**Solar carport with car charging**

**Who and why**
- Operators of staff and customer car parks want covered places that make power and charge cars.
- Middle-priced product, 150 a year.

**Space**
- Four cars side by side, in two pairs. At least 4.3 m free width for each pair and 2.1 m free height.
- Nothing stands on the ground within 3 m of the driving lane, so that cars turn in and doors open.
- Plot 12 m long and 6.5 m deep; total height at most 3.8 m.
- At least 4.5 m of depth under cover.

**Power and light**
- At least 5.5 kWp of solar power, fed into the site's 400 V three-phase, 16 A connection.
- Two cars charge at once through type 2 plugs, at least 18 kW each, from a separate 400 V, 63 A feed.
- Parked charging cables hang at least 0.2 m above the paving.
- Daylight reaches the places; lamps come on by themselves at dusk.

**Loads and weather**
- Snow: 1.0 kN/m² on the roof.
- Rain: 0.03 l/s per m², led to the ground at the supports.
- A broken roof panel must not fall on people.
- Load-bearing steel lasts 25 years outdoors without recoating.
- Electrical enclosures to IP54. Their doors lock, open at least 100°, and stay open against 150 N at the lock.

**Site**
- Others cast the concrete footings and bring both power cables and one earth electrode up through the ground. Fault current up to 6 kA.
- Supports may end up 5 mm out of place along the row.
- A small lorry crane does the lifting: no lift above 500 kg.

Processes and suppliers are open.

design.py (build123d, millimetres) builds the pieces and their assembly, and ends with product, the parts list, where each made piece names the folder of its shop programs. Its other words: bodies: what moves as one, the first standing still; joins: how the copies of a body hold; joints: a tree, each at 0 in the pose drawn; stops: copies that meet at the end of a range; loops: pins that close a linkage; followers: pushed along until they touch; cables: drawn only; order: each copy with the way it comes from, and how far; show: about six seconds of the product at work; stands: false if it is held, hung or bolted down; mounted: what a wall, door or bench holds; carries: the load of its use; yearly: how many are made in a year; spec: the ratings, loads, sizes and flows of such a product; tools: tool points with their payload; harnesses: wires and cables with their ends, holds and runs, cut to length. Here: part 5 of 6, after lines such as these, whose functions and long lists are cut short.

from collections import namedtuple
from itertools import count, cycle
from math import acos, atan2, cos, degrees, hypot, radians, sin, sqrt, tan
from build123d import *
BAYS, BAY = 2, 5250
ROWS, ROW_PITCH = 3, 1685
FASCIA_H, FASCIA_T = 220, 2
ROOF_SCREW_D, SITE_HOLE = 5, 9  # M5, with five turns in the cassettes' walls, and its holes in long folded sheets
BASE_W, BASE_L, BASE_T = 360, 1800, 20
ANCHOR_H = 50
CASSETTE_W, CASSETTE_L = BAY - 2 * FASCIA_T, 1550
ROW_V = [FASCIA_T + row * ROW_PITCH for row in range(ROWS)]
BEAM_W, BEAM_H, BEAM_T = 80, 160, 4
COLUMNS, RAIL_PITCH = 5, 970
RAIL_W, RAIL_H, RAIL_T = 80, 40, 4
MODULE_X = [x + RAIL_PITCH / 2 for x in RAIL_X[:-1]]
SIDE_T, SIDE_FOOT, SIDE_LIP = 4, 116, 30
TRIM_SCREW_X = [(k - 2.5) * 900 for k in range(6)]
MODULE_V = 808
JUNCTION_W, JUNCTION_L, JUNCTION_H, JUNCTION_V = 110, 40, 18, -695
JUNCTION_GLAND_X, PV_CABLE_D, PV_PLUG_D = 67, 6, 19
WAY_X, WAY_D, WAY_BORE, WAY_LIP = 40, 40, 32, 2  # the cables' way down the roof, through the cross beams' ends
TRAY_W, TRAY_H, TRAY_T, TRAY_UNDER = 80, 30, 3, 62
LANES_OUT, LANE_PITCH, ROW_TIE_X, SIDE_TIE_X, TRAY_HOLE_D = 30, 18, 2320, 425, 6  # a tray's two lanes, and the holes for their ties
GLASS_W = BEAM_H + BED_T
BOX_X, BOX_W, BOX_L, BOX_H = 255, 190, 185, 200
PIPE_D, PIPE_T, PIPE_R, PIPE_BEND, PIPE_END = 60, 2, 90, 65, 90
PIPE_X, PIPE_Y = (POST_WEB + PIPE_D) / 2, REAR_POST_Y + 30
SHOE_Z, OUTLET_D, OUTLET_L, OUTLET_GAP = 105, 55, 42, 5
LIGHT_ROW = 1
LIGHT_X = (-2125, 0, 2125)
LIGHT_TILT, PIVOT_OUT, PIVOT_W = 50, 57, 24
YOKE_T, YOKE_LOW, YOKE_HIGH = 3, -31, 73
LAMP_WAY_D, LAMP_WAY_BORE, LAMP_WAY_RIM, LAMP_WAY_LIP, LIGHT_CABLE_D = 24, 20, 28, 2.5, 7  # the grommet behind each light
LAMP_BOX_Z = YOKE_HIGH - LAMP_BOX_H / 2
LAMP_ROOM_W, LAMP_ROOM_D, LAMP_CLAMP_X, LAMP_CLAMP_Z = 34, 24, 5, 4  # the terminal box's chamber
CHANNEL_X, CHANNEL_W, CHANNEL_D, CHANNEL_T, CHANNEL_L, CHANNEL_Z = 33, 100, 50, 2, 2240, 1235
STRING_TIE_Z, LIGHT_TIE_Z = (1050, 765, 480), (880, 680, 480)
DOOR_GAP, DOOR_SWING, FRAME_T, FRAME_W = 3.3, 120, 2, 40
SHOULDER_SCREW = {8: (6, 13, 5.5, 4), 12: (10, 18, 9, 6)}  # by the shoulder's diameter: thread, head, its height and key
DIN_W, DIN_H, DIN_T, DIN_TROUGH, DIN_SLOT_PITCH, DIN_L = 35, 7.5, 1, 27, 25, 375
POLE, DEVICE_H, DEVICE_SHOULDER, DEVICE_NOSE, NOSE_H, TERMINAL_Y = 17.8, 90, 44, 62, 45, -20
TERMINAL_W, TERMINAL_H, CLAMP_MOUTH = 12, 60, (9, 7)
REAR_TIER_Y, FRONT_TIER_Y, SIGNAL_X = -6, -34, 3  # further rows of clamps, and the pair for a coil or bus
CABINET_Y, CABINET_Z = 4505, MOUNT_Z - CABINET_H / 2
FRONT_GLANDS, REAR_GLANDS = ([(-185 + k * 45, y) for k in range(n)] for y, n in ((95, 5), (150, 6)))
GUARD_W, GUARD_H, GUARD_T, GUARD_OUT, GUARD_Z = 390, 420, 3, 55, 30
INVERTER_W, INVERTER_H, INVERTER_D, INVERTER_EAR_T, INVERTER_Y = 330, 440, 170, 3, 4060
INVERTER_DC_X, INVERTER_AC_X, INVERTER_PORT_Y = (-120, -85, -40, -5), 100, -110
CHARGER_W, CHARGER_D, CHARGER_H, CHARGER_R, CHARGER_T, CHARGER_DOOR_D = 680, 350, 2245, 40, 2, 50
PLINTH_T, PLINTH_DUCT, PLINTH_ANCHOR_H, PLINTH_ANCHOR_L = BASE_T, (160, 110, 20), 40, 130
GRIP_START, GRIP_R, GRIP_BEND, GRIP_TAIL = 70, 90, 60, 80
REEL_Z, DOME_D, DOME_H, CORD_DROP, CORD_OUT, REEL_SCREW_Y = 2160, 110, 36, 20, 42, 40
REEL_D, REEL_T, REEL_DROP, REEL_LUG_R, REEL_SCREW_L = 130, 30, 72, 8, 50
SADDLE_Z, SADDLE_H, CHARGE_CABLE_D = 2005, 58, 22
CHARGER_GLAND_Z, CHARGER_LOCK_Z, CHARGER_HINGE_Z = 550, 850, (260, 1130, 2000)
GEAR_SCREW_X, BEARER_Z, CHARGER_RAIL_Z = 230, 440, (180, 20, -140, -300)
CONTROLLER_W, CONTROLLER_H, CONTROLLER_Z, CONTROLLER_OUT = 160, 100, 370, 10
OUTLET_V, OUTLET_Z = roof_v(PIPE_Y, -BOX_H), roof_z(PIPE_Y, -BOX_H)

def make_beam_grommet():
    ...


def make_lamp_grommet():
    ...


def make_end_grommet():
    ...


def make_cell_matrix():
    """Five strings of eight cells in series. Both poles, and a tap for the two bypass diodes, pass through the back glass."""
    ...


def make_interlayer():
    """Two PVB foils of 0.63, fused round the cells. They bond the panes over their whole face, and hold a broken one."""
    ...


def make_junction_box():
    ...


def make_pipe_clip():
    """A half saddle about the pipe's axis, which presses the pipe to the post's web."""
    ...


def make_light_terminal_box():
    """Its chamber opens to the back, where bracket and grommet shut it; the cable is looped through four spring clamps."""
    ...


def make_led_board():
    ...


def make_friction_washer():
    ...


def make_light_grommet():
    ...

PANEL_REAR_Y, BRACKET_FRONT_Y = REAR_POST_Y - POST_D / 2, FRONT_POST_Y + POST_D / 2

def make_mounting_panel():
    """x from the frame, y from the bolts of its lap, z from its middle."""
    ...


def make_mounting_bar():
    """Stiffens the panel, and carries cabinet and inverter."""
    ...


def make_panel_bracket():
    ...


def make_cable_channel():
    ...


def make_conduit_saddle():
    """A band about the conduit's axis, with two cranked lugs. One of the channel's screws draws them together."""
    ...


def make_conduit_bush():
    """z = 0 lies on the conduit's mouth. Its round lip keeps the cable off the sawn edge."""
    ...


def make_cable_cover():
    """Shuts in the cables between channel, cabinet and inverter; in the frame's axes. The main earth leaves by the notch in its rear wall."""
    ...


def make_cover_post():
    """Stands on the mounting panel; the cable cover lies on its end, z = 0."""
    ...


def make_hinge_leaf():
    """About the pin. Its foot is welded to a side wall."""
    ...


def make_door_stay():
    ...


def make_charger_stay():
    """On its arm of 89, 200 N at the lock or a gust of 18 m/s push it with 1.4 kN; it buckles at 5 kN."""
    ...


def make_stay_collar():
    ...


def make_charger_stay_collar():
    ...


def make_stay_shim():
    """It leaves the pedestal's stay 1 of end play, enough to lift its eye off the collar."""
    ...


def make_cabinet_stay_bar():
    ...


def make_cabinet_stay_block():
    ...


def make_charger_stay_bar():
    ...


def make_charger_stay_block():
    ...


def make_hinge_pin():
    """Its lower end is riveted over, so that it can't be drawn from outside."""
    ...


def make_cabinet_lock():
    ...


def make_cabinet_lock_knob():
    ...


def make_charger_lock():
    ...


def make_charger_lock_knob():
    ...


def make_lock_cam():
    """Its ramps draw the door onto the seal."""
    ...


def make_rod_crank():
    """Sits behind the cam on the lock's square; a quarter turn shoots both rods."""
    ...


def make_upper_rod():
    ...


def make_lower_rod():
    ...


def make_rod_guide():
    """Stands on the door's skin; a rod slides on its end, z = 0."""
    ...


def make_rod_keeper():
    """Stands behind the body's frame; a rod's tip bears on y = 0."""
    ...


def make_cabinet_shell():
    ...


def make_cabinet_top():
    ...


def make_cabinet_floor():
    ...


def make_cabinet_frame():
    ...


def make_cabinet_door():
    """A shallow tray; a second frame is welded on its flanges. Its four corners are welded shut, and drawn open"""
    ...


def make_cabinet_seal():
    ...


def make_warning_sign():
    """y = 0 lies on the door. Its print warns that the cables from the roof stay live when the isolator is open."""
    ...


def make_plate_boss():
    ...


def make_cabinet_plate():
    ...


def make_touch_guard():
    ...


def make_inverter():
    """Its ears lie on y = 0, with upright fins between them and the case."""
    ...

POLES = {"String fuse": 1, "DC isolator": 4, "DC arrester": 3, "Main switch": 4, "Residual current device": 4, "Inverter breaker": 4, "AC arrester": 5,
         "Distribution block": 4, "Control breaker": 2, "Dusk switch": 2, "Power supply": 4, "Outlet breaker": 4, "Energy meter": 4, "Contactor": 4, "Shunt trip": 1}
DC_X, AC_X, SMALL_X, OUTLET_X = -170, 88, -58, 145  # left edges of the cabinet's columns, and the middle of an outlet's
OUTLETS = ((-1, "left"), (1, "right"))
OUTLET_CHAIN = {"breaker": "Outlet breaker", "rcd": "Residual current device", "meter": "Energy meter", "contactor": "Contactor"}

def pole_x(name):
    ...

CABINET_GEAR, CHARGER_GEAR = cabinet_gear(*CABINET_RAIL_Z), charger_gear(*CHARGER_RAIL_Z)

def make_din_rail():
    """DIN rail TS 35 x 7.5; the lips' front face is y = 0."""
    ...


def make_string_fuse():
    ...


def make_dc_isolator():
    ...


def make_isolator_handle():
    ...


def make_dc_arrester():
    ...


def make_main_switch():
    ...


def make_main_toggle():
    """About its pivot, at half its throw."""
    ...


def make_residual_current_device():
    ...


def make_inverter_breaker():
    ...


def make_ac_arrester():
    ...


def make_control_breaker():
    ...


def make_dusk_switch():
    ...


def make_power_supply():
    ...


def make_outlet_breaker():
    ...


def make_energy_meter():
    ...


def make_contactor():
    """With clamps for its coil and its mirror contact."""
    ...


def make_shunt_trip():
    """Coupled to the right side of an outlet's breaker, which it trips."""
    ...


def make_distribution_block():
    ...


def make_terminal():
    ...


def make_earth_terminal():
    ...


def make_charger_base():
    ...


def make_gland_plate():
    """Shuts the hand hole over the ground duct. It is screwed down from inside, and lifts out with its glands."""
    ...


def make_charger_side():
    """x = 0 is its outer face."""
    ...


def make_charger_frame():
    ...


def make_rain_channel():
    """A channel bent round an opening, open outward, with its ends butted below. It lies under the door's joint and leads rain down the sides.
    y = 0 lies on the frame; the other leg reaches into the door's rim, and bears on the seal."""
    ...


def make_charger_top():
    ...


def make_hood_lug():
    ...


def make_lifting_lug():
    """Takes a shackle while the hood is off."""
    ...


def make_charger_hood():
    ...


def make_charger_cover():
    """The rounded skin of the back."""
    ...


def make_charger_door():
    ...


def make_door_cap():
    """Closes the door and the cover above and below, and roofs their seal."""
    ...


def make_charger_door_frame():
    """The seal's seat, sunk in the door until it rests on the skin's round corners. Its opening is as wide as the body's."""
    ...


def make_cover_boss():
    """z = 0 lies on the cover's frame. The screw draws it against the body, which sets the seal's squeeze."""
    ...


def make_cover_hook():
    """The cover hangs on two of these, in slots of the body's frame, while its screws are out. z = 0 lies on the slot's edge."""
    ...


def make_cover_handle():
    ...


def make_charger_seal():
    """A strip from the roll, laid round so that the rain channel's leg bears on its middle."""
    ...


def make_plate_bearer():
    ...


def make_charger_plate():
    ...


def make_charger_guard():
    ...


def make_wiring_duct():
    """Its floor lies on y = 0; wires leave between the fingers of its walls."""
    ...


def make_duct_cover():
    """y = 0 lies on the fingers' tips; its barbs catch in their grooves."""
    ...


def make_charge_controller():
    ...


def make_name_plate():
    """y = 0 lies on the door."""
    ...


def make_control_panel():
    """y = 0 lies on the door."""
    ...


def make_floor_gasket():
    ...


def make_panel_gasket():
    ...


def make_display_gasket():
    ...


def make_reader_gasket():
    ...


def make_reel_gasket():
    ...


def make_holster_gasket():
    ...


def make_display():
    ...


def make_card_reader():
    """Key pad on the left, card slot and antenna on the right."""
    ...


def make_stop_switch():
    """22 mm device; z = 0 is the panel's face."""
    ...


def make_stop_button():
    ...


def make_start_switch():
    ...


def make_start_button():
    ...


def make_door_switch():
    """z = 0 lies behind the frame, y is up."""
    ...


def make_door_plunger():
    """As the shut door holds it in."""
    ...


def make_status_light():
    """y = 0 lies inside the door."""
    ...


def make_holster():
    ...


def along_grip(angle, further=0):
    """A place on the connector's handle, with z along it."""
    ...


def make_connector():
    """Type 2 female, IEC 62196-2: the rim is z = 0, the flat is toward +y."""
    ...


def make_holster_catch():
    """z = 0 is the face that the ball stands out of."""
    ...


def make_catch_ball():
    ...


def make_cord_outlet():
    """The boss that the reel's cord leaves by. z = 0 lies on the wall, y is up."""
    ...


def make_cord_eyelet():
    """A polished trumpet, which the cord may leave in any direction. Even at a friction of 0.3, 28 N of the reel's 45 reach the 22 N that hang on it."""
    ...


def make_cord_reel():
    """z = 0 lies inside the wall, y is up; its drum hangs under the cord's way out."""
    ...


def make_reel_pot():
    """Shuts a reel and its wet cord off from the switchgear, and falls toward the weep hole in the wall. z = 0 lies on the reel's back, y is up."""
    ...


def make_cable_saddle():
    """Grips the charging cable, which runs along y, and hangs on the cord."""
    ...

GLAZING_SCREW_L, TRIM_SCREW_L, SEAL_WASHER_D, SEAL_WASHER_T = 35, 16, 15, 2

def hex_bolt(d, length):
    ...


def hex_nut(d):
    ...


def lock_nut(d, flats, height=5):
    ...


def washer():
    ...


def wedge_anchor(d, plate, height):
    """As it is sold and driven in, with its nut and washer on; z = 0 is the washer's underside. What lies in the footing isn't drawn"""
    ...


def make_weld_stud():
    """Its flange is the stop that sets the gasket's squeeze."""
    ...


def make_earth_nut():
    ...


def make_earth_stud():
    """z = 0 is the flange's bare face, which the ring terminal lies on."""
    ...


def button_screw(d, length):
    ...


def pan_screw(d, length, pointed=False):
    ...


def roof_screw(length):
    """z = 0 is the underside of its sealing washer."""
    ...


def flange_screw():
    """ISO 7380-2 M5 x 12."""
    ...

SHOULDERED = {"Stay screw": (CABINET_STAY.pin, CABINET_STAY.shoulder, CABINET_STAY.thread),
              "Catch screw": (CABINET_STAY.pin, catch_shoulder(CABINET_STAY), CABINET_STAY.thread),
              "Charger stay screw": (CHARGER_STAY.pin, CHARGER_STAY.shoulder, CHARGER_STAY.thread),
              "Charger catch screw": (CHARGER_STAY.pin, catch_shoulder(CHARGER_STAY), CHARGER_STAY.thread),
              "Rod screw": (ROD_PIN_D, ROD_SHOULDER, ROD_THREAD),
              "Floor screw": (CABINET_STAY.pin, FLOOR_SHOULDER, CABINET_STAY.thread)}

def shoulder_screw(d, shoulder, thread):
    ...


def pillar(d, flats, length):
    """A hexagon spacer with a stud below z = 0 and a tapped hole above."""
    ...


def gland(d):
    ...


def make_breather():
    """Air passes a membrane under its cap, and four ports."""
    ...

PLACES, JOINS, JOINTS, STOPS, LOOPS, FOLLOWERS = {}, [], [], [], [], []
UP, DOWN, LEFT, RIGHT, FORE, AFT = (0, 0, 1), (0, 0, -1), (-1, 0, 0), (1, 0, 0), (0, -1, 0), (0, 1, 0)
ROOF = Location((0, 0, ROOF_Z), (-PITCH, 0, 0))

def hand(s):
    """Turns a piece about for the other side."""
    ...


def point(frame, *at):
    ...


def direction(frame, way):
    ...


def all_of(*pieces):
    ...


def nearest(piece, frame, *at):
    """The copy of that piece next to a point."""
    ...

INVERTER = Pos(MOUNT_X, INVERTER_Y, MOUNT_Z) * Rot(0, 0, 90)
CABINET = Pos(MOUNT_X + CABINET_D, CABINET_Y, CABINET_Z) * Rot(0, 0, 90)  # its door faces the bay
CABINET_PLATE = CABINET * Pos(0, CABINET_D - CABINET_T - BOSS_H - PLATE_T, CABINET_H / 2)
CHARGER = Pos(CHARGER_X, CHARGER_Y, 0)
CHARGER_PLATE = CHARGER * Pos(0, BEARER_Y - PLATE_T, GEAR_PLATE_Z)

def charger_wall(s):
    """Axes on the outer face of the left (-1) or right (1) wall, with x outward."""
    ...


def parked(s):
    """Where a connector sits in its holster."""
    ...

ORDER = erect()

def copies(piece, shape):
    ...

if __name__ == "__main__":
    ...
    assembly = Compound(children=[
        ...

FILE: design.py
        *copies("LED board", make_led_board()),  # LED board
        *copies("Mounting panel", make_mounting_panel()),  # Mounting panel
        *copies("Mounting bar", make_mounting_bar()),  # Mounting bar
        *copies("Panel bracket", make_panel_bracket()),  # Panel bracket
        *copies("Cable channel", make_cable_channel()),  # Cable channel
        *copies("Cable cover", make_cable_cover()),  # Cable cover
        *copies("Cover post", make_cover_post()),  # Cover post
        *copies("Hinge leaf", make_hinge_leaf()),  # Hinge leaf
        *copies("Hinge pin", make_hinge_pin()),  # Hinge pin
        *copies("Lock cam", make_lock_cam()),  # Lock cam
        *copies("Rod crank", make_rod_crank()),  # Rod crank
        *copies("Upper rod", make_upper_rod()),  # Upper rod
        *copies("Lower rod", make_lower_rod()),  # Lower rod
        *copies("Rod guide", make_rod_guide()),  # Rod guide
        *copies("Rod keeper", make_rod_keeper()),  # Rod keeper
        *copies("Door stay", make_door_stay()),  # Door stay
        *copies("Stay collar", make_stay_collar()),  # Stay collar
        *copies("Charger stay", make_charger_stay()),  # Charger stay
        *copies("Charger stay collar", make_charger_stay_collar()),  # Charger stay collar
        *copies("Cabinet stay bar", make_cabinet_stay_bar()),  # Cabinet stay bar
        *copies("Cabinet stay block", make_cabinet_stay_block()),  # Cabinet stay block
        *copies("Charger stay bar", make_charger_stay_bar()),  # Charger stay bar
        *copies("Charger stay block", make_charger_stay_block()),  # Charger stay block
        *copies("Cabinet shell", make_cabinet_shell()),  # Cabinet shell
        *copies("Cabinet top", make_cabinet_top()),  # Cabinet top
        *copies("Cabinet floor", make_cabinet_floor()),  # Cabinet floor
        *copies("Cabinet frame", make_cabinet_frame()),  # Cabinet frame
        *copies("Cabinet door", make_cabinet_door()),  # Cabinet door
        *copies("Cabinet seal", make_cabinet_seal()),  # Cabinet seal
        *copies("Warning sign", make_warning_sign()),  # Warning sign
        *copies("Plate boss", make_plate_boss()),  # Plate boss
        *copies("Cabinet plate", make_cabinet_plate()),  # Cabinet plate
        *copies("Touch guard", make_touch_guard()),  # Touch guard
        *copies("Charger base", make_charger_base()),  # Charger base
        *copies("Gland plate", make_gland_plate()),  # Gland plate
        *copies("Charger side", make_charger_side()),  # Charger side
        *copies("Charger frame", make_charger_frame()),  # Charger frame
        *copies("Rain channel", make_rain_channel()),  # Rain channel
        *copies("Charger top", make_charger_top()),  # Charger top
        *copies("Charger cover", make_charger_cover()),  # Charger cover
        *copies("Charger door", make_charger_door()),  # Charger door
        *copies("Door cap", make_door_cap()),  # Door cap
        *copies("Charger door frame", make_charger_door_frame()),  # Charger door frame
        *copies("Cover boss", make_cover_boss()),  # Cover boss
        *copies("Cover hook", make_cover_hook()),  # Cover hook
        *copies("Cover handle", make_cover_handle()),  # Cover handle
        *copies("Hood lug", make_hood_lug()),  # Hood lug
        *copies("Lifting lug", make_lifting_lug()),  # Lifting lug
        *copies("Plate bearer", make_plate_bearer()),  # Plate bearer
        *copies("Charger hood", make_charger_hood()),  # Charger hood
        *copies("Charger seal", make_charger_seal()),  # Charger seal
        *copies("Charger plate", make_charger_plate()),  # Charger plate
        *copies("Charger guard", make_charger_guard()),  # Charger guard
        *copies("Charge controller", make_charge_controller()),  # Charge controller
        *copies("Control panel", make_control_panel()),  # Control panel
        *copies("Name plate", make_name_plate()),  # Name plate
        *copies("Panel gasket", make_panel_gasket()),  # Panel gasket
        *copies("Display gasket", make_display_gasket()),  # Display gasket
        *copies("Reader gasket", make_reader_gasket()),  # Reader gasket
        *copies("Reel gasket", make_reel_gasket()),  # Reel gasket
        *copies("Floor gasket", make_floor_gasket()),  # Floor gasket
        *copies("Holster gasket", make_holster_gasket()),  # Holster gasket
        *copies("Holster", make_holster()),  # Holster
        *copies("Cord outlet", make_cord_outlet()),  # Cord outlet
        *copies("Reel pot", make_reel_pot()),  # Reel pot
        *copies("Cell matrix", make_cell_matrix()),  # Cell matrix
        *copies("Interlayer", make_interlayer()),  # Interlayer
        *copies("Junction box", make_junction_box()),  # Junction box
        *copies("Beam grommet", make_beam_grommet()),  # Beam grommet
        *copies("Lamp grommet", make_lamp_grommet()),  # Lamp grommet
        *copies("End grommet", make_end_grommet()),  # End grommet
        *copies("Pipe clip", make_pipe_clip()),  # Pipe clip
        *copies("Conduit saddle", make_conduit_saddle()),  # Conduit saddle
        *copies("Conduit bush", make_conduit_bush()),  # Conduit bush
        *copies("Light terminal box", make_light_terminal_box()),  # Light terminal box
        *copies("Light grommet", make_light_grommet()),  # Light grommet
        *copies("Inverter", make_inverter()),  # Inverter
        *copies("DIN rail", make_din_rail()),  # DIN rail
        *copies("String fuse", make_string_fuse()),  # String fuse
        *copies("DC isolator", make_dc_isolator()),  # DC isolator
        *copies("Isolator handle", make_isolator_handle()),  # Isolator handle
        *copies("DC arrester", make_dc_arrester()),  # DC arrester
        *copies("Main switch", make_main_switch()),  # Main switch
        *copies("Main toggle", make_main_toggle()),  # Main toggle
        *copies("Residual current device", make_residual_current_device()),  # Residual current device
        *copies("Inverter breaker", make_inverter_breaker()),  # Inverter breaker
        *copies("AC arrester", make_ac_arrester()),  # AC arrester
        *copies("Control breaker", make_control_breaker()),  # Control breaker
        *copies("Dusk switch", make_dusk_switch()),  # Dusk switch
        *copies("Power supply", make_power_supply()),  # Power supply
        *copies("Outlet breaker", make_outlet_breaker()),  # Outlet breaker
        *copies("Energy meter", make_energy_meter()),  # Energy meter
        *copies("Contactor", make_contactor()),  # Contactor
        *copies("Shunt trip", make_shunt_trip()),  # Shunt trip
        *copies("Distribution block", make_distribution_block()),  # Distribution block
        *copies("Duct cover", make_duct_cover()),  # Duct cover
        *copies("Wiring duct", make_wiring_duct()),  # Wiring duct
        *copies("Terminal", make_terminal()),  # Terminal
        *copies("Earth terminal", make_earth_terminal()),  # Earth terminal
        *copies("Cabinet lock", make_cabinet_lock()),  # Cabinet lock
        *copies("Cabinet lock knob", make_cabinet_lock_knob()),  # Cabinet lock knob
        *copies("Charger lock", make_charger_lock()),  # Charger lock
        *copies("Charger lock knob", make_charger_lock_knob()),  # Charger lock knob
        *copies("Display", make_display()),  # Display
        *copies("Card reader", make_card_reader()),  # Card reader
        *copies("Stop switch", make_stop_switch()),  # Stop switch
        *copies("Stop button", make_stop_button()),  # Stop button
        *copies("Start switch", make_start_switch()),  # Start switch
        *copies("Start button", make_start_button()),  # Start button
        *copies("Door switch", make_door_switch()),  # Door switch
        *copies("Door plunger", make_door_plunger()),  # Door plunger
        *copies("Status light", make_status_light()),  # Status light
        *copies("Connector", make_connector()),  # Connector
        *copies("Holster catch", make_holster_catch()),  # Holster catch
        *copies("Catch ball", make_catch_ball()),  # Catch ball
        *copies("Cord eyelet", make_cord_eyelet()),  # Cord eyelet
        *copies("Cord reel", make_cord_reel()),  # Cord reel
        *copies("Cable saddle", make_cable_saddle()),  # Cable saddle
        *copies("Anchor M20", wedge_anchor(20, BASE_T, ANCHOR_H)),  # Anchor M20
        *copies("Anchor M12", wedge_anchor(12, PLINTH_T, PLINTH_ANCHOR_H)),  # Anchor M12
        *copies("Bolt M16", hex_bolt(16, 50)),  # Bolt M16
        *copies("Bolt M8", hex_bolt(8, 25)),  # Bolt M8
        *copies("Bolt M8x12", hex_bolt(8, 12)),  # Bolt M8x12
        *copies("Flange nut M16", hex_nut(16)),  # Flange nut M16
        *copies("Flange nut M8", hex_nut(8)),  # Flange nut M8
        *copies("Nut M5", hex_nut(5)),  # Nut M5
        *copies("Nut M6", hex_nut(6)),  # Nut M6
        *copies("Sealing washer", washer()),  # Sealing washer
        *copies("Washer M8", washer()),  # Washer M8
        *copies("Glazing screw", roof_screw(GLAZING_SCREW_L)),  # Glazing screw
        *copies("Trim screw", roof_screw(TRIM_SCREW_L)),  # Trim screw
        *copies("Reel screw", roof_screw(REEL_SCREW_L)),  # Reel screw
        *copies("Stay screw", shoulder_screw(*SHOULDERED["Stay screw"])),  # Stay screw
        *copies("Catch screw", shoulder_screw(*SHOULDERED["Catch screw"])),  # Catch screw
        *copies("Charger stay screw", shoulder_screw(*SHOULDERED["Charger stay screw"])),  # Charger stay screw
        *copies("Charger catch screw", shoulder_screw(*SHOULDERED["Charger catch screw"])),  # Charger catch screw
        *copies("Rod screw", shoulder_screw(*SHOULDERED["Rod screw"])),  # Rod screw
        *copies("Floor screw", shoulder_screw(*SHOULDERED["Floor screw"])),  # Floor screw
        *copies("Cam screw", flange_screw()),  # Cam screw
        *copies("Holster screw", flange_screw()),  # Holster screw
        *copies("Screw M6x12", button_screw(6, 12)),  # Screw M6x12
        *copies("Screw M5x12", button_screw(5, 12)),  # Screw M5x12
        *copies("Pivot screw", button_screw(5, 14)),  # Pivot screw
        *copies("Screw M4x8", pan_screw(4, 8)),  # Screw M4x8
        *copies("Screw M3x6", pan_screw(3, 6)),  # Screw M3x6
        *copies("Sheet screw", pan_screw(4.8, 13, pointed=True)),  # Sheet screw
        *copies("Stay shim", make_stay_shim()),  # Stay shim
        *copies("Friction washer", make_friction_washer()),  # Friction washer
        *copies("Weld stud M6", make_weld_stud()),  # Weld stud M6
        *copies("Earth stud", make_earth_stud()),  # Earth stud
        *copies("Earth nut", make_earth_nut()),  # Earth nut
        *copies("Guard pillar", pillar(4, 7, GUARD_OUT)),  # Guard pillar
        *copies("Board pillar", pillar(3, 5.5, CONTROLLER_OUT)),  # Board pillar
        *copies("Gland M16", gland(16)),  # Gland M16

        *copies("Gland M25", gland(25)),  # Gland M25
        *copies("Gland M32", gland(32)),  # Gland M32
        *copies("Gland M40", gland(40)),  # Gland M40
        *copies("Breather", make_breather()),  # Breather
        *copies("Lock nut M16", lock_nut(16, 22)),  # Lock nut M16
        *copies("Lock nut M22", lock_nut(22, 27)),  # Lock nut M22
        *copies("Lock nut M25", lock_nut(25, 32)),  # Lock nut M25
        *copies("Lock nut M32", lock_nut(32, 41)),  # Lock nut M32
        *copies("Lock nut M40", lock_nut(40, 50)),  # Lock nut M40
    ])


# ---------------------------------------------------------------- the product
STEEL, SHEET, GALVANISED, EPDM, GLASS = "mild steel S235", "stainless steel 304", "galvanised steel DX51D", "rubber EPDM", "soda-lime glass"
ZINC, STAINLESS, RUBBER, BLACK = "zinc steel", "stainless steel", "black rubber", "#1c1c1e paint"
GREY, LIGHT_GREY, WARM_GREY, WARM_PLASTIC = "#8f9695 paint", "#c5c7c4 paint", "#b4b3af paint", "#b4b3af plastic"
ISOLATOR, STOP_SWITCH = "rotary DC isolator switch 4 pole 1000 V 25 A", "stop push button switch 22 mm 24 V 2 A"
DISCONNECTOR = "switch disconnector 4 pole 400 V 80 A"
BALL_PLUNGER = "spring ball plunger M12 x 22, stainless, 26 to 49 N, with sealing patch"
LAY_UP = "40 monocrystalline solar cells 158 x 158, 210 Wp 22.6 V, stringed and laid up between two PVB foils of 0.63"
START_SWITCH, INTERLOCK = "start push button switch 22 mm 24 V 2 A", "door interlock plunger switch 24 V 2 A with lead"
SHORT_LOCK, LONG_LOCK = "quarter-turn cam lock with keyed wing knob, grip 25", "quarter-turn cam lock with keyed T-handle, grip 55"
SNOW = 1.0


def made(piece, material, finish, **more):
    return {piece: {"folder": piece.lower().replace(" ", "_"), "material": material, "finish": finish, **more}}


def bought(piece, name, finish, grams, threads=None, **more):
    return {piece: {"bought": name, "finish": finish, "grams": grams, **({"threads": threads} if threads else {}), **more}}


def a2(piece, name):
    """A standard fastener in stainless steel."""
    return {piece: {"bought": name, "material": "stainless steel 304", "finish": STAINLESS}}


def a4(piece, name):
    """Likewise, in the anchors' grade."""
    return {piece: {"bought": name, "material": "stainless steel 316", "finish": STAINLESS}}


def male(d, pitch, length):
    return {"male": True, "d": d, "pitch": pitch, "from": [0, 0, 0], "to": [0, 0, -length]}


def female(d, pitch, start, end):
    return {"male": False, "d": d, "pitch": pitch, "from": start, "to": end}


def sealing_screw(piece, length, grams):
    return bought(piece, f"button head screw M{ROOF_SCREW_D} x {length}, A2, with captive sealing washer and locking patch", STAINLESS, grams,
                  [male(ROOF_SCREW_D, 0.8, length - SEAL_WASHER_T)], material="stainless steel 304")


def shouldered(piece, grams):
    d, shoulder, thread = SHOULDERED[piece]
    size = SHOULDER_SCREW[d][0]
    return bought(piece, f"shoulder screw {d} x {shoulder}, M{size}, A2, with locking patch", STAINLESS, grams,
                  [male(size, {6: 1, 10: 1.5}[size], shoulder + thread) | {"from": [0, 0, -shoulder]}], material="stainless steel 304")


def cam_thread(door_d, square):
    seat = door_d + DOOR_GAP + FRAME_T
    return female(5, 0.8, [0, 0, 0.2 - square - seat], [0, 0, 10 - seat])


def rain_way(k, s):
    """Through a downpipe, from the drain box's outlet to the shoe."""
    bend, post_axes = radians(PIPE_BEND), Pos(k * BAY, PIPE_Y, 0) * hand(s)
    shoe = (PIPE_X + PIPE_R * (1 - cos(bend)) + PIPE_END / 2 * sin(bend), 0, SHOE_Z + PIPE_END / 2 * cos(bend))
    return {"of": "rain water", "bar": 0, "in": point(post_axes, BOX_X, 0, OUTLET_Z - OUTLET_L / 2), "out": point(post_axes, *shoe), "bore": 50}


# Supplies and loads
#   Two strings of 15 modules, 405 V open and 9.3 A: 4 mm2 along the trays and down the channel, through fuses, isolator and arresters to the inverter.
#     The open isolator leaves the arresters dead and the fuses without current.
#   Grid 400 V 16 A, 5 x 2.5, buried, up the steel conduit and under the cable cover to the cabinet: main switch, arrester, residual current device and B16, then 5 x 2.5 to the inverter (6 kW).
#   Lights 24 V 2.5 A, from the cabinet's supply behind B6 and the dusk switch: 2 x 1.5 through the light beams to six terminal boxes.
#   Grid 400 V 63 A, 5 x 25, through a gland in the pedestal's floor: main switch and arrester, then for each outlet C40, residual current device, meter, contactor and cable.
#     One car is offered 32 A, two are offered 31 A each.
#     If a contactor's mirror contact stays open once its coil is off, a pole has welded, and the controller opens that outlet's breaker by its shunt trip.
#   Pedestal control 24 V 2 A, behind B6: controller, display, reader, buttons, status light, shunt trips, and the contactors' coils through the door switch.
#     Start and stop are inputs: stop winds down the pilot of the outlet chosen on the screen, and its contactor then opens without load.
#   Earth: the rails join their earth terminals; these take the cables' cores, the arresters, cases, doors and cover, the inverter, and 16 mm2 to the rear post.
#     From that post's foot, and from a stud in the pedestal, 16 mm2 each go down to the site's one earth electrode, which bonds frame and pedestal.
#     The roof is bonded by its galvanised bolted joints, the control panel (24 V only) by its studs and their nuts on bare seats.
PHASES, EARTH = (("L1", "brown"), ("L2", "black"), ("L3", "grey"), ("N", "blue")), ("PE", "green-yellow")
STRING_AMPS, INVERTER_AMPS, LIGHT_AMPS, OUTLET_AMPS, FEED_AMPS, SUPPLY_AMPS = 9.3, 8.7, 0.42, 32, 63, 0.5
STEM = {"ferrule": 5, "spring": 2, "ring M6": 11, "ring M8": 11, "MC4": 42}  # the stiff length behind a terminal's mouth


def points(frame, *spots):
    return [point(frame, *spot) for spot in spots]


def free_length(spots, radius):
    """Of a wire that is led along the points and rounds their corners."""
    legs = [Vector(b) - Vector(a) for a, b in zip(spots, spots[1:])]
    turns = [radians(a.get_angle(b)) for a, b in zip(legs, legs[1:])]
    return round(sum(leg.length for leg in legs) - radius * sum(2 * tan(turn / 2) - turn for turn in turns))


def harness(name, ends, runs, holds=None, radius=15, **words):
    """Where a run gives no free length between two ends or holds, it is worked out from the points."""
    stations = {key: Vector(spot["at"]) + Vector(spot.get("out", (0, 0, 0))) * STEM.get(spot.get("by"), 0) for key, spot in (ends | (holds or {})).items() if "at" in spot}

    def measured(via):
        marks, way = [k for k, item in enumerate(via) if isinstance(item, str)], [via[0]]
        for a, b in zip(marks, marks[1:]):
            if not isinstance(via[a + 1], int):
                way.append(free_length([stations[via[a]], *via[a + 1:b], stations[via[b]]], radius))
            way += via[a + 1:b + 1]
        return way

    runs = [run | {"via": measured(run["via"])} if isinstance(run, dict) else measured(run) for run in runs]
    return {"name": name, "ends": ends, "holds": holds or {}, "runs": runs, **words}


def dressed(*via, **words):
    return {"via": list(via), "dressed": True, **words}


def cable(kind, start, end, cores, **words):
    return {"kind": kind, "from": start, "to": end, "cores": [[net, str(k), str(k), colour, amps] for k, (net, colour, amps) in enumerate(cores, 1)], **words}


def mains_cores(circuit, amps):
    return [(f"{circuit} {phase}", colour, amps * (phase != "N")) for phase, colour in PHASES] + [(*EARTH, 0)]


def tails(cores, clamps, size):
    """The cores of a stripped cable, each on to its clamp."""
    return [[net, clamp, f"strip.{k}", f"{size} {colour}", amps] for k, ((net, colour, amps), clamp) in enumerate(zip(cores, clamps), 1)]


def earth_ring(spot, way, on="Earth stud"):
    return {"on": nearest(on, spot, 0, 0, 0), "by": "ring M6", "at": point(spot, 0, 0, 0), "out": way, "row": direction(spot, UP)}


class Gear:
    """The devices on a mounting plate. A clamp is (tag, s, pole, tier): s is 1 above and -1 below, and the poles count from the left."""

    def __init__(self, name, frame, devices):
        self.name, self.frame, self.devices = name, frame * Pos(0, -DIN_H, 0), devices
        self.bench_step, self.fitted = self.copy(list(devices)[-1]), f"@{name.lower()} plate"

    def copy(self, tag):
        piece, x, z = self.devices[tag]
        return nearest(piece, self.frame, x, 0, z)

    def mouth(self, tag, s, pole=0, tier=TERMINAL_Y):
        piece, x, z = self.devices[tag]
        return x + pole_x(piece)[pole], tier, z + s * (DEVICE_H if piece in POLES else TERMINAL_H) / 2

    def end(self, tag, s, *mouths):
        end = {"on": self.copy(tag), "by": "ferrule", "at": point(self.frame, *[sum(c) / len(mouths) for c in zip(*mouths)]), "out": (0, 0, s)}
        return end | {"pins": {str(k): at for k, at in enumerate(points(self.frame, *mouths), 1)}}

    def clamp(self, tag, s, *which):
        return self.end(tag, s, self.mouth(tag, s, *which))

    def clamps(self, tag, s, poles=range(4)):
        return self.end(tag, s, *[self.mouth(tag, s, pole) for pole in poles])

    def signals(self, tag, aside=0, end=1):
        _, x, z = self.devices[tag]
        return self.end(tag, end, *[(x + aside + s * SIGNAL_X, FRONT_TIER_Y, z + end * DEVICE_H / 2) for s in (-1, 1)])

    def link(self, net, start, end, wire, amps, rise=None, lean=0):
        """A wire laid on the bench: straight or in a jog to the next row, or across at so far from its first clamp."""
        (x0, y0, z0), (x1, y1, z1) = self.mouth(*start), self.mouth(*end)
        if rise:
            way = [(x, y0 + lean, z0 + start[1] * rise) for x in (x0, x1)]
        else:
            way = [(x0, y0, (3 * z0 + z1) / 4), (x1, y1, (z0 + 3 * z1) / 4)]
        return harness(f"{self.name} {net}", {"a": self.clamp(*start), "b": self.clamp(*end)}, [dressed("a", *points(self.frame, *way), "b")],
                       radius=8, after=self.bench_step, wires=[[net, "a.1", "b.1", wire, amps]])

    def three_phase(self, start, end, s, size, amps):
        """Four straight wires to the device above (1) or below (-1)."""
        return [self.link(net, (start, s, k), (end, -s, k), f"{size} {colour}", load) for k, (net, colour, load) in enumerate(mains_cores(start, amps)[:4])]


CABINET_PANEL = Gear("Cabinet", CABINET_PLATE, CABINET_GEAR)
CHARGER_PANEL = Gear("Charger", CHARGER_PLATE, CHARGER_GEAR)
LINE_AND_NEUTRAL = [(k, *PHASES[pole], pole) for k, pole in enumerate((0, 3))]
MAINS_CLAMPS = ["poles.1", "poles.2", "poles.3", "poles.4", "earth.1"]


def cabinet_links():
    gear, links = CABINET_PANEL, []
    for k in range(2 * BAYS):
        n, plus = divmod(k, 2)
        arrester, pole, wire = f"arrester_{n + 1}", f"PV{n + 1}{'-+'[plus]}", f"4 mm2 {('black', 'red')[plus]} 600 V"
        links += [gear.link(f"fused {pole}", (f"fuse_{k + 1}", 1), ("isolator", -1, k), wire, STRING_AMPS),
                  gear.link(f"switched {pole}", ("isolator", 1, k), (arrester, -1, 2 * plus), wire, STRING_AMPS)]
    for start, end, s in (("main", "arrester", 1), ("arrester", "block", 1), ("rcd", "breaker", -1)):
        links += gear.three_phase(start, end, s, "2.5 mm2", INVERTER_AMPS)
    for k, (net, colour, amps) in enumerate(mains_cores("block", INVERTER_AMPS)[:4]):
        links.append(gear.link(net, ("block", -1, k, FRONT_TIER_Y), ("rcd", 1, k), f"2.5 mm2 {colour}", amps, 20 + 4 * k))
    for k, phase, colour, pole in LINE_AND_NEUTRAL:
        wire = f"1.5 mm2 {colour}"
        links += [gear.link(f"spur {phase}", ("block", 1, pole, FRONT_TIER_Y), ("control", 1, k), f"2.5 mm2 {colour}", SUPPLY_AMPS, 22 + 7 * k),
                  gear.link(f"control {phase}", ("control", -1, k), ("dusk", -1, k), wire, SUPPLY_AMPS, 26, 4 + 4 * k),
                  gear.link(f"dusk {phase}", ("dusk", 1, k), ("supply", 1, 2 + k), wire, SUPPLY_AMPS, 26, 4 * k)]
    for pole, (tag, (net, colour, amps)) in enumerate(zip(("plus", "minus"), light_cores(len(LIGHTS_X))), 2):
        links.append(gear.link(net, ("supply", -1, pole), (tag, 1), f"1.5 mm2 {colour}", amps))
    earth = f"6 mm2 {EARTH[1]}"
    return links + [gear.link("PE of arrester", ("grid_pe", 1), ("arrester", -1, 4), earth, 0),
                    gear.link("PE of arrester 1", ("arrester_1", -1, 1, FRONT_TIER_Y), ("bond_pe", 1), earth, 0, 36),
                    gear.link("PE of arrester 2", ("arrester_2", -1, 1, FRONT_TIER_Y), ("post_pe", 1), earth, 0, 28)]


def charger_links():
    gear = CHARGER_PANEL
    links = gear.three_phase("main", "arrester", 1, "25 mm2", FEED_AMPS) + gear.three_phase("arrester", "block", 1, "25 mm2", FEED_AMPS)
    for (s, name), tier in zip(OUTLETS, (REAR_TIER_Y, FRONT_TIER_Y)):
        chain = [f"{name}_{tag}" for tag in OUTLET_CHAIN]
        for k, (net, colour, amps) in enumerate(mains_cores(f"{name}_feed", OUTLET_AMPS)[:4]):
            links.append(gear.link(net, ("block", 1, k, tier), (chain[0], 1, k), f"10 mm2 {colour}", amps, 58 + s * (12 - 8 * k)))
        for start, end in zip(chain, chain[1:]):
            links += gear.three_phase(start, end, -1, "10 mm2", OUTLET_AMPS)
    for k, phase, colour, pole in LINE_AND_NEUTRAL:
        links += [gear.link(f"spur {phase}", ("block", 1, pole), ("control", 1, k), f"6 mm2 {colour}", SUPPLY_AMPS, 22 + 9 * k),
                  gear.link(f"control {phase}", ("control", -1, k), ("supply", 1, 2 + k), f"1.5 mm2 {colour}", SUPPLY_AMPS)]
    return links + [gear.link("PE of arrester", ("grid_pe", 1), ("arrester", -1, 4), f"16 mm2 {EARTH[1]}", 0)]


CABLE_UP = [(170, 230, 640), (160, 340, 950), (110, 400, 1490), (80, 370, 1770), (55, 295, 1950)]  # out from the wall, back from the door, up
CABLE_DOWN = [(42, 75, 1950), (70, 15, 1830), (135, -45, 1500), (220, -55, 1000), (210, -80, 520), (50, -120, 260), (-150, -160, 400), (-230, -160, 720)]


def charging_cable(s, name):
    """From the contactor out through the gland, over the saddle, and down in a loop to the parked connector."""
    gear, wall, tail = CHARGER_PANEL, CHARGER * charger_wall(s), CHARGER * parked(s) * along_grip(GRIP_BEND, GRIP_TAIL)
    up, down = ([point(CHARGER, s * (CHARGER_W / 2 + out), y, z) for out, y, z in way] for way in (CABLE_UP, CABLE_DOWN))
    cores, pilot, saddle = mains_cores(name, OUTLET_AMPS), f"CP_{name.upper()}", nearest("Cable saddle", wall, 0, 0, 0)
    ends = {"poles": gear.clamps(f"{name}_contactor", -1), "earth": gear.clamp(f"{name}_pe", -1), "pilot": gear.clamp(f"{name}_pilot", -1),
            "strip": {"by": "strip", "at": point(gear.frame, s * (OUTLET_X - POLE), TERMINAL_Y, CHARGER_RAIL_Z[-1] - 170), "along": DOWN},
            "plug": {"on": nearest("Connector", tail, 0, 0, 0), "by": "mould", "at": point(tail, 0, 0, 0), "out": direction(tail, UP)}}
    holds = {"gland": {"by": nearest("Gland M32", wall, 0, 0, 0), "at": point(wall, 15, 0, CHARGER_GLAND_Z), "along": (s, 0, 0)},
             "saddle": {"by": saddle, "at": point(wall, CORD_OUT, 0, SADDLE_Z), "along": FORE, "after": saddle}}
    runs = [["poles", 125, "strip"], ["earth", 142, "strip"], ["pilot", 146, "strip"], ["strip", 425, "gland", 1640, *up, "saddle", 2650, *down, "plug"]]
    return harness(f"{name.title()} charging cable", ends, runs, holds, after=gear.fitted,
                   wires=tails(cores, MAINS_CLAMPS, "6 mm2") + [[pilot, "pilot.1", "strip.6", "0.75 mm2 white", 0.02]],
                   cables=[cable("6x6 flex charging cable", "strip", "plug", cores + [(pilot, "white 0.75 mm2", 0.02)], d=CHARGE_CABLE_D)])


# On the roof, points are in a cassette's axes, with x from the frame on its left.
LEAD_V, LEAD_W, TRAY_FLOOR = MODULE_V + JUNCTION_V, GLASS_W - JUNCTION_H / 2, TRAY_UNDER + TRAY_T
LAID_W, PLUG_W, OVER_W = TRAY_FLOOR + PV_CABLE_D / 2, TRAY_FLOOR + PV_PLUG_D / 2, BEAM_H / 2 + 6
WALL_LANE, LIP_LANE = -1, 1
RETURN_V, PLUG_V = (BEAM_W + LANES_OUT + lane * LANE_PITCH / 2 for lane in (WALL_LANE, LIP_LANE))
PLUG_X, LAST_PLUG_X, MINUS_LEAD, PLUS_LEAD, ROOF_BEND = 280, 150, 200, 600, 35
BOXES_X = [BAY / 2 + x for x in MODULE_X]
ROW_MINUS, ROW_PLUS = (BOXES_X[0] - PLUG_X, PLUG_V, PLUG_W), (BOXES_X[-1] - LAST_PLUG_X, RETURN_V, PLUG_W)
TURN_BACK = [(BOXES_X[-1] + 185, LEAD_V, LEAD_W), (BOXES_X[-1] + 230, LEAD_V, (LEAD_W + PLUG_W) / 2), (BOXES_X[-1] + 185, RETURN_V, PLUG_W)]


def on_roof(n, row, *spots):
    return [point(ROOF, n * BAY + x, ROW_V[row] + v, w) for x, v, w in spots]


def lane_x(lane):
    return FASCIA_T + SIDE_T + LANES_OUT + lane * LANE_PITCH / 2


def tray_tie(piece, n, row, x, lane, d):
    k = n * ROWS + row
    return {"tie": f"{piece}-{k + 1}", "at": point(PLACES[piece][k], x, TRAY_W - LANES_OUT - lane * LANE_PITCH / 2, TRAY_T + d / 2),
            "along": direction(PLACES[piece][k], RIGHT)}


def row_tie(n, row, lane):
    """At the left end of a row's tray."""
    return tray_tie("Row tray", n, row, ROW_TIE_X, lane, PV_CABLE_D)


def side_ties(n, row, lane, d=PV_CABLE_D):
    """At the high and the low end of a side tray."""
    return {f"{name} tie {n * ROWS + row + 1}": tray_tie("Side tray", n, row, end * SIDE_TIE_X, lane, d) for name, end in (("high", -1), ("low", 1))}


def in_tray(holds, *via):
    """A run that lies in the tray which its end is tied to."""
    return {"via": list(via), "in": holds[via[-1]]["tie"]}


def through_beams(n, row, lane):
    """The four grommets between a cassette and the next."""
    return on_roof(n, row, *[(WAY_X + lane * PV_CABLE_D, v, BEAM_H / 2 - PV_CABLE_D) for v in (CASSETTE_L - BEAM_W, CASSETTE_L, ROW_PITCH, ROW_PITCH + BEAM_W)])


def solar_cable(net, start, end):
    return cable("1x4 solar cable", start, end, [(net, "black", STRING_AMPS)], d=PV_CABLE_D)


def solar_plug(n, row, at, s, mate):
    return {"by": "MC4", "at": on_roof(n, row, at)[0], "out": (s, 0, 0), "mates": mate}


def string_net(n, k):
    """What lies behind the first k modules of a bay's string."""
    return f"PV{n + 1}_{k}"


def lead_name(n, k, s):
    return f"Module {n * ROWS * COLUMNS + k + 1} {'plus' if s > 0 else 'minus'}"


def module_leads(n, k):
    """Each plus lead drops into the tray and passes under a rail to its neighbour's minus lead; the last of a row turns back."""
    row, column = divmod(k, COLUMNS)
    x, last = BOXES_X[column], column == COLUMNS - 1
    before = f"{lead_name(n, k - 1, 1)}.plug" if column else f"Jumper {n + 1}-{row}.low" if row else f"String cables.minus {n + 1}"
    after = f"{lead_name(n, k + 1, -1)}.plug" if not last else f"Jumper {n + 1}-{row + 1}.high" if row < ROWS - 1 else f"String cables.plus {n + 1}"
    plugs = {-1: solar_plug(n, row, (x - PLUG_X, PLUG_V, PLUG_W), 1, before),
             1: solar_plug(n, row, ROW_PLUS, 1, after) if last else solar_plug(n, row, (x + RAIL_PITCH - PLUG_X, PLUG_V, PLUG_W), -1, after)}
    ways = {-1: [MINUS_LEAD], 1: [PLUS_LEAD, *on_roof(n, row, *(TURN_BACK if last else [(x + RAIL_PITCH / 2 - RAIL_W, PLUG_V, PLUG_W)]))]}
    return [{"name": lead_name(n, k, s),
             "ends": {"box": {"on": f"Junction box-{n * ROWS * COLUMNS + k + 1}", "by": "lead", "at": on_roof(n, row, (x + s * JUNCTION_GLAND_X, LEAD_V, LEAD_W))[0], "out": (s, 0, 0)},
                      "plug": plugs[s]},
             "runs": [["box", *ways[s], "plug"]],
             "cables": [solar_cable(string_net(n, k + (s > 0)), "box", "plug")]} for s in (-1, 1)]


ROOF_BOLTED, ROOF_WIRED = all_of("Bolt M16")[-1], all_of("Light bracket")[-1]


def row_jumper(n, row):
    """From the far end of a row back along it, so that the loop stays narrow, and down to the first module of the next."""
    k, x, ties = (row + 1) * COLUMNS, lane_x(LIP_LANE), side_ties(n, row, LIP_LANE)
    (upper, lower), holds = ties, ties | {"out": row_tie(n, row, WALL_LANE), "in": row_tie(n, row + 1, LIP_LANE)}
    ends = {"high": solar_plug(n, row, ROW_PLUS, -1, f"{lead_name(n, k - 1, 1)}.plug"), "low": solar_plug(n, row + 1, ROW_MINUS, -1, f"{lead_name(n, k, -1)}.plug")}
    runs = [in_tray(holds, "high", "out"), dressed("out", *on_roof(n, row, (x, RETURN_V, LAID_W)), upper), in_tray(holds, *ties),
            [lower, *through_beams(n, row, LIP_LANE), *on_roof(n, row + 1, (x, PLUG_V, PLUG_W)), "in", "low"]]
    return harness(f"Jumper {n + 1}-{row + 1}", ends, runs, holds, ROOF_BEND, after=ROOF_WIRED, cables=[solar_cable(string_net(n, k), "high", "low")])


INTO_BEAM = [(100, 110, 75), (52, 95, OVER_W), (32, 68, OVER_W), (-60, 48, 60)]
INSIDE_BEAM = [(BAY - 600, 20, 12), (500, 20, 12), (160, 30, OVER_W), (WAY_X, 30, OVER_W), (WAY_X, 140, OVER_W)]
ROUND_RAFTER = [(30, 1210, 70), (140, 1300, 45), (140, 1380, -60), (140, 1485, -255), (74, 1488, -262)]
STRING_BUNDLE_D, MAINS_CABLE_D = 15, 11
STRING_DROP, LIGHT_DROP = "conduit 16", "conduit 10"  # corrugated, slit and UV-proof; they keep the cables off the cut ends of tray and channel


def channel_ties(s, heights, d):
    """Ties on the channel's left (-1) or right (1) wall, for a bundle of that size."""
    x = CHANNEL_X + s * (CHANNEL_W / 2 - CHANNEL_T - d / 2)
    return {f"tie {k}": {"tie": "Cable channel-1", "at": [x, PANEL_REAR_Y - CHANNEL_D / 2, CHANNEL_Z + z], "along": DOWN} for k, z in enumerate(heights, 1)}


def cabinet_gland(size, spot):
    return {"by": nearest(f"Gland M{size}", CABINET, *spot, 0), "at": point(CABINET, *spot, -10), "along": UP, "after": CABINET_PANEL.fitted}


def home_runs(n, minus_way, plus_way):
    """The holds and runs of a string's two poles, from their plugs to the last cassette, and on by the ways given."""
    minus, plus, first, second = f"minus {n + 1}", f"plus {n + 1}", *(side_ties(n, row, WALL_LANE) for row in range(ROWS - 1))
    (high, above), (below, low) = first, second
    holds = first | second | {f"{minus} tie": row_tie(n, 0, LIP_LANE), f"{plus} tie": row_tie(n, ROWS - 1, WALL_LANE)}
    return holds, [[minus, f"{minus} tie"], dressed(f"{minus} tie", *on_roof(n, 0, (lane_x(WALL_LANE), PLUG_V, OVER_W)), high), in_tray(holds, *first),
                   [above, *through_beams(n, 0, WALL_LANE), below], in_tray(holds, *second), [low, *minus_way],
                   in_tray(holds, plus, f"{plus} tie"), [f"{plus} tie", *plus_way]]


def string_cables():
    """Both poles of both strings. The right bay's pass inside a head beam of the left; all four go down the channel to their fuses."""
    low = ROWS - 1
    bundle, ties = side_ties(0, low, WALL_LANE, STRING_BUNDLE_D), channel_ties(1, STRING_TIE_Z, STRING_BUNDLE_D)
    (gather, leave), (land, *_) = bundle, ties
    left_holds, left_runs = home_runs(0, [*through_beams(0, low - 1, WALL_LANE), gather], [*on_roof(0, low, (WAY_X, RETURN_V, OVER_W)), gather])
    right_holds, right_runs = home_runs(1, [*through_beams(1, low - 1, WALL_LANE)[:-1], *on_roof(1, low, (WAY_X - PV_CABLE_D, 36, PLUG_W), (-60, 36, 60)), "beam"],
                                        [*on_roof(1, low, *INTO_BEAM), "beam"])
    holds = {"beam": {"at": on_roof(1, low, (-300, BEAM_W / 2, 30))[0], "along": LEFT}, "fan": {"at": point(CABINET, 40, 190, -75), "along": FORE},
             **left_holds, **right_holds, **bundle, **ties}
    runs = [*left_runs, *right_runs,
            dressed("beam", *on_roof(0, low, *INSIDE_BEAM), gather, cover="ties"),  # it is drawn in, and lies on the beam's floor
            in_tray(holds, *bundle) | {"cover": "ties"},
            {"via": [leave, *on_roof(0, low, *ROUND_RAFTER), land], "cover": STRING_DROP},
            {"via": [*ties, *points(CABINET, (280, 130, -55), (190, 190, -70)), "fan"], "cover": "ties"}]
    ends, cables = {}, []
    for k, (x, y) in enumerate(REAR_GLANDS[:2 * BAYS]):
        (n, plus), entry, fuse = divmod(k, 2), f"gland {k + 1}", f"fuse {k + 1}"
        pole, lead = (f"plus {n + 1}", lead_name(n, ROWS * COLUMNS - 1, 1)) if plus else (f"minus {n + 1}", lead_name(n, 0, -1))
        ends[pole] = solar_plug(n, plus * low, ROW_PLUS if plus else ROW_MINUS, -1, f"{lead}.plug")
        ends[fuse] = CABINET_PANEL.clamp(f"fuse_{k + 1}", -1) | {"after": CABINET_PANEL.fitted}
        holds[entry] = cabinet_gland(16, (x, y))
        runs.append(["fan", *points(CABINET, (x + 50, 185, -85), (x, y, -85)), entry, 152, fuse])
        cables.append(solar_cable(string_net(n, plus * ROWS * COLUMNS), pole, fuse))
    return harness("String cables", ends, runs, holds, 45, after=ROOF_WIRED, cables=cables)


LIGHTS_X = [(n + 0.5) * BAY + x for n in range(BAYS) for x in LIGHT_X]
GUTTER_SCREWS_X = [(n + 0.5) * BAY + x for n in range(BAYS) for x in TRIM_SCREW_X]
LAMP_W, LAMP_MOUTH_V, LIGHT_BEAM_V = PIVOT_W + LAMP_BOX_Z, CASSETTE_L - BEAM_W - FASCIA_T - YOKE_T - LAMP_ROOM_D, CASSETTE_L - BEAM_W / 2


def light_cores(lights):
    return [("+24V", "brown", round(lights * LIGHT_AMPS, 2)), ("GND", "blue", round(lights * LIGHT_AMPS, 2))]


def lamp_clamps(k, s):
    """The left (-1) or right (1) pair of clamps in a light's terminal box."""
    at, *pins = on_roof(0, LIGHT_ROW, *[(LIGHTS_X[k] + s * LAMP_CLAMP_X, LAMP_MOUTH_V, LAMP_W + z) for z in (0, LAMP_CLAMP_Z, -LAMP_CLAMP_Z)])
    return {"on": f"Light terminal box-{k + 1}", "by": "spring", "at": at, "out": direction(ROOF, AFT), "pins": dict(zip("12", pins))}


def lamp_seal(k, s):
    """The cable is pushed back through its grommet as the terminal box goes on."""
    (at,) = on_roof(0, LIGHT_ROW, (LIGHTS_X[k] + s * LAMP_CLAMP_X, CASSETTE_L - BEAM_W + BEAM_T / 2, LAMP_W))
    return {"by": all_of("Lamp grommet", "End grommet")[k], "at": at, "along": direction(ROOF, AFT), "after": f"Light terminal box-{k + 1}"}


def from_lamp(k, s):
    """Back through the beam's wall, and down to its floor."""
    x = LIGHTS_X[k] + s * LAMP_CLAMP_X
    return on_roof(0, LIGHT_ROW, (x, LIGHT_BEAM_V + 5, LAMP_W), (x + s * 90, LIGHT_BEAM_V + 20, LAMP_W - 15), (x + s * 330, LIGHT_BEAM_V - 5, 25))


def light_link(k):
    """From one light to the next, drawn into the hollow beams before grommets, panels and brackets go on."""
    past_screws = on_roof(0, LIGHT_ROW, *[(x, LIGHT_BEAM_V - 15, 10) for x in GUTTER_SCREWS_X if LIGHTS_X[k] + 400 < x < LIGHTS_X[k + 1] - 400])
    run = ["from", "out", *from_lamp(k, 1), *past_screws, *from_lamp(k + 1, -1)[::-1], "in", "to"]
    return harness(f"Light cable {k + 2}", {"from": lamp_clamps(k, 1), "to": lamp_clamps(k + 1, -1)}, [run], {"out": lamp_seal(k, 1), "in": lamp_seal(k + 1, -1)}, 35,
                   after=ROOF_BOLTED, cables=[cable("2x1.5 cable", "from", "to", light_cores(len(LIGHTS_X) - k - 1))])


def light_feed():
    """From the first light down the side tray and the channel to the cabinet."""
    gear, ties, (x, y) = CABINET_PANEL, channel_ties(-1, LIGHT_TIE_Z, LIGHT_CABLE_D), REAR_GLANDS[-1]
    cores, on_tray = light_cores(len(LIGHTS_X)), side_ties(0, ROWS - 1, LIP_LANE, LIGHT_CABLE_D)
    (upper, lower), (land, *_) = on_tray, ties
    to_tray = from_lamp(0, -1)[:1] + on_roof(0, LIGHT_ROW, (WAY_X + PV_CABLE_D, LIGHT_BEAM_V - 10, PLUG_W)) + through_beams(0, LIGHT_ROW, LIP_LANE)[1:]
    to_channel = on_roof(0, ROWS - 1, (48, 1170, 68), (148, 1260, 40), (150, 1345, -60), (145, 1465, -262), (55, 1470, -275))
    ends = {"lamp": lamp_clamps(0, -1), "strip": {"by": "strip", "at": point(CABINET, x, y, 30), "along": UP},
            **{tag: gear.clamp(tag, -1) | {"after": gear.fitted} for tag in ("plus", "minus")}}
    runs = [["lamp", "seal", *to_tray, upper], in_tray(on_tray, *on_tray), {"via": [lower, *to_channel, land], "cover": LIGHT_DROP},
            [*ties, *points(CABINET, (284, 208, -105), (110, 195, -115), (x, y, -105)), "gland", "strip"], ["strip", 138, "plus"], ["strip", 133, "minus"]]
    return harness("Light cable 1", ends, runs, on_tray | ties | {"seal": lamp_seal(0, -1), "gland": cabinet_gland(16, (x, y))}, 40, after=ROOF_BOLTED,
                   wires=tails(cores, ("plus.1", "minus.1"), "1.5 mm2"), cables=[cable("2x1.5 cable", "strip", "lamp", cores)])


def mains_cable(name, tag, earth, earth_tail, spot, far_end, way):
    """Five cores from a device and an earth terminal of the cabinet, out through a gland."""
    gear, cores = CABINET_PANEL, mains_cores(name.lower(), INVERTER_AMPS)
    ends = {"poles": gear.clamps(tag, -1), "earth": gear.clamp(earth, -1),
            "strip": {"by": "strip", "at": point(CABINET, *spot, 22), "along": DOWN}, "far": far_end}
    return harness(f"{name} cable", ends, [["poles", 125, "strip"], ["earth", earth_tail, "strip"], ["strip", "gland", *way, "far"]], {"gland": cabinet_gland(25, spot)}, 55,
                   after=gear.fitted, wires=tails(cores, MAINS_CLAMPS, "2.5 mm2"),
                   cables=[cable("5x2.5 cable", "strip", "far", cores, d=MAINS_CABLE_D)])


def inverter_port(x, drop, by):
    return {"on": "Inverter-1", "by": by, "at": point(INVERTER, x, INVERTER_PORT_Y, -INVERTER_H / 2 - drop), "out": DOWN}


def under(end, z):
    """The point under an end, so far below the cabinet."""
    return [*end["at"][:2], CABINET_Z + z]


def earth_lead(name, ends, runs, size, holds=None, after=None):
    return harness(name, ends, runs, holds, 30, after=after or CABINET_PANEL.fitted, wires=[[EARTH[0], "a.1", "b.1", f"{size} {EARTH[1]}", 0]])
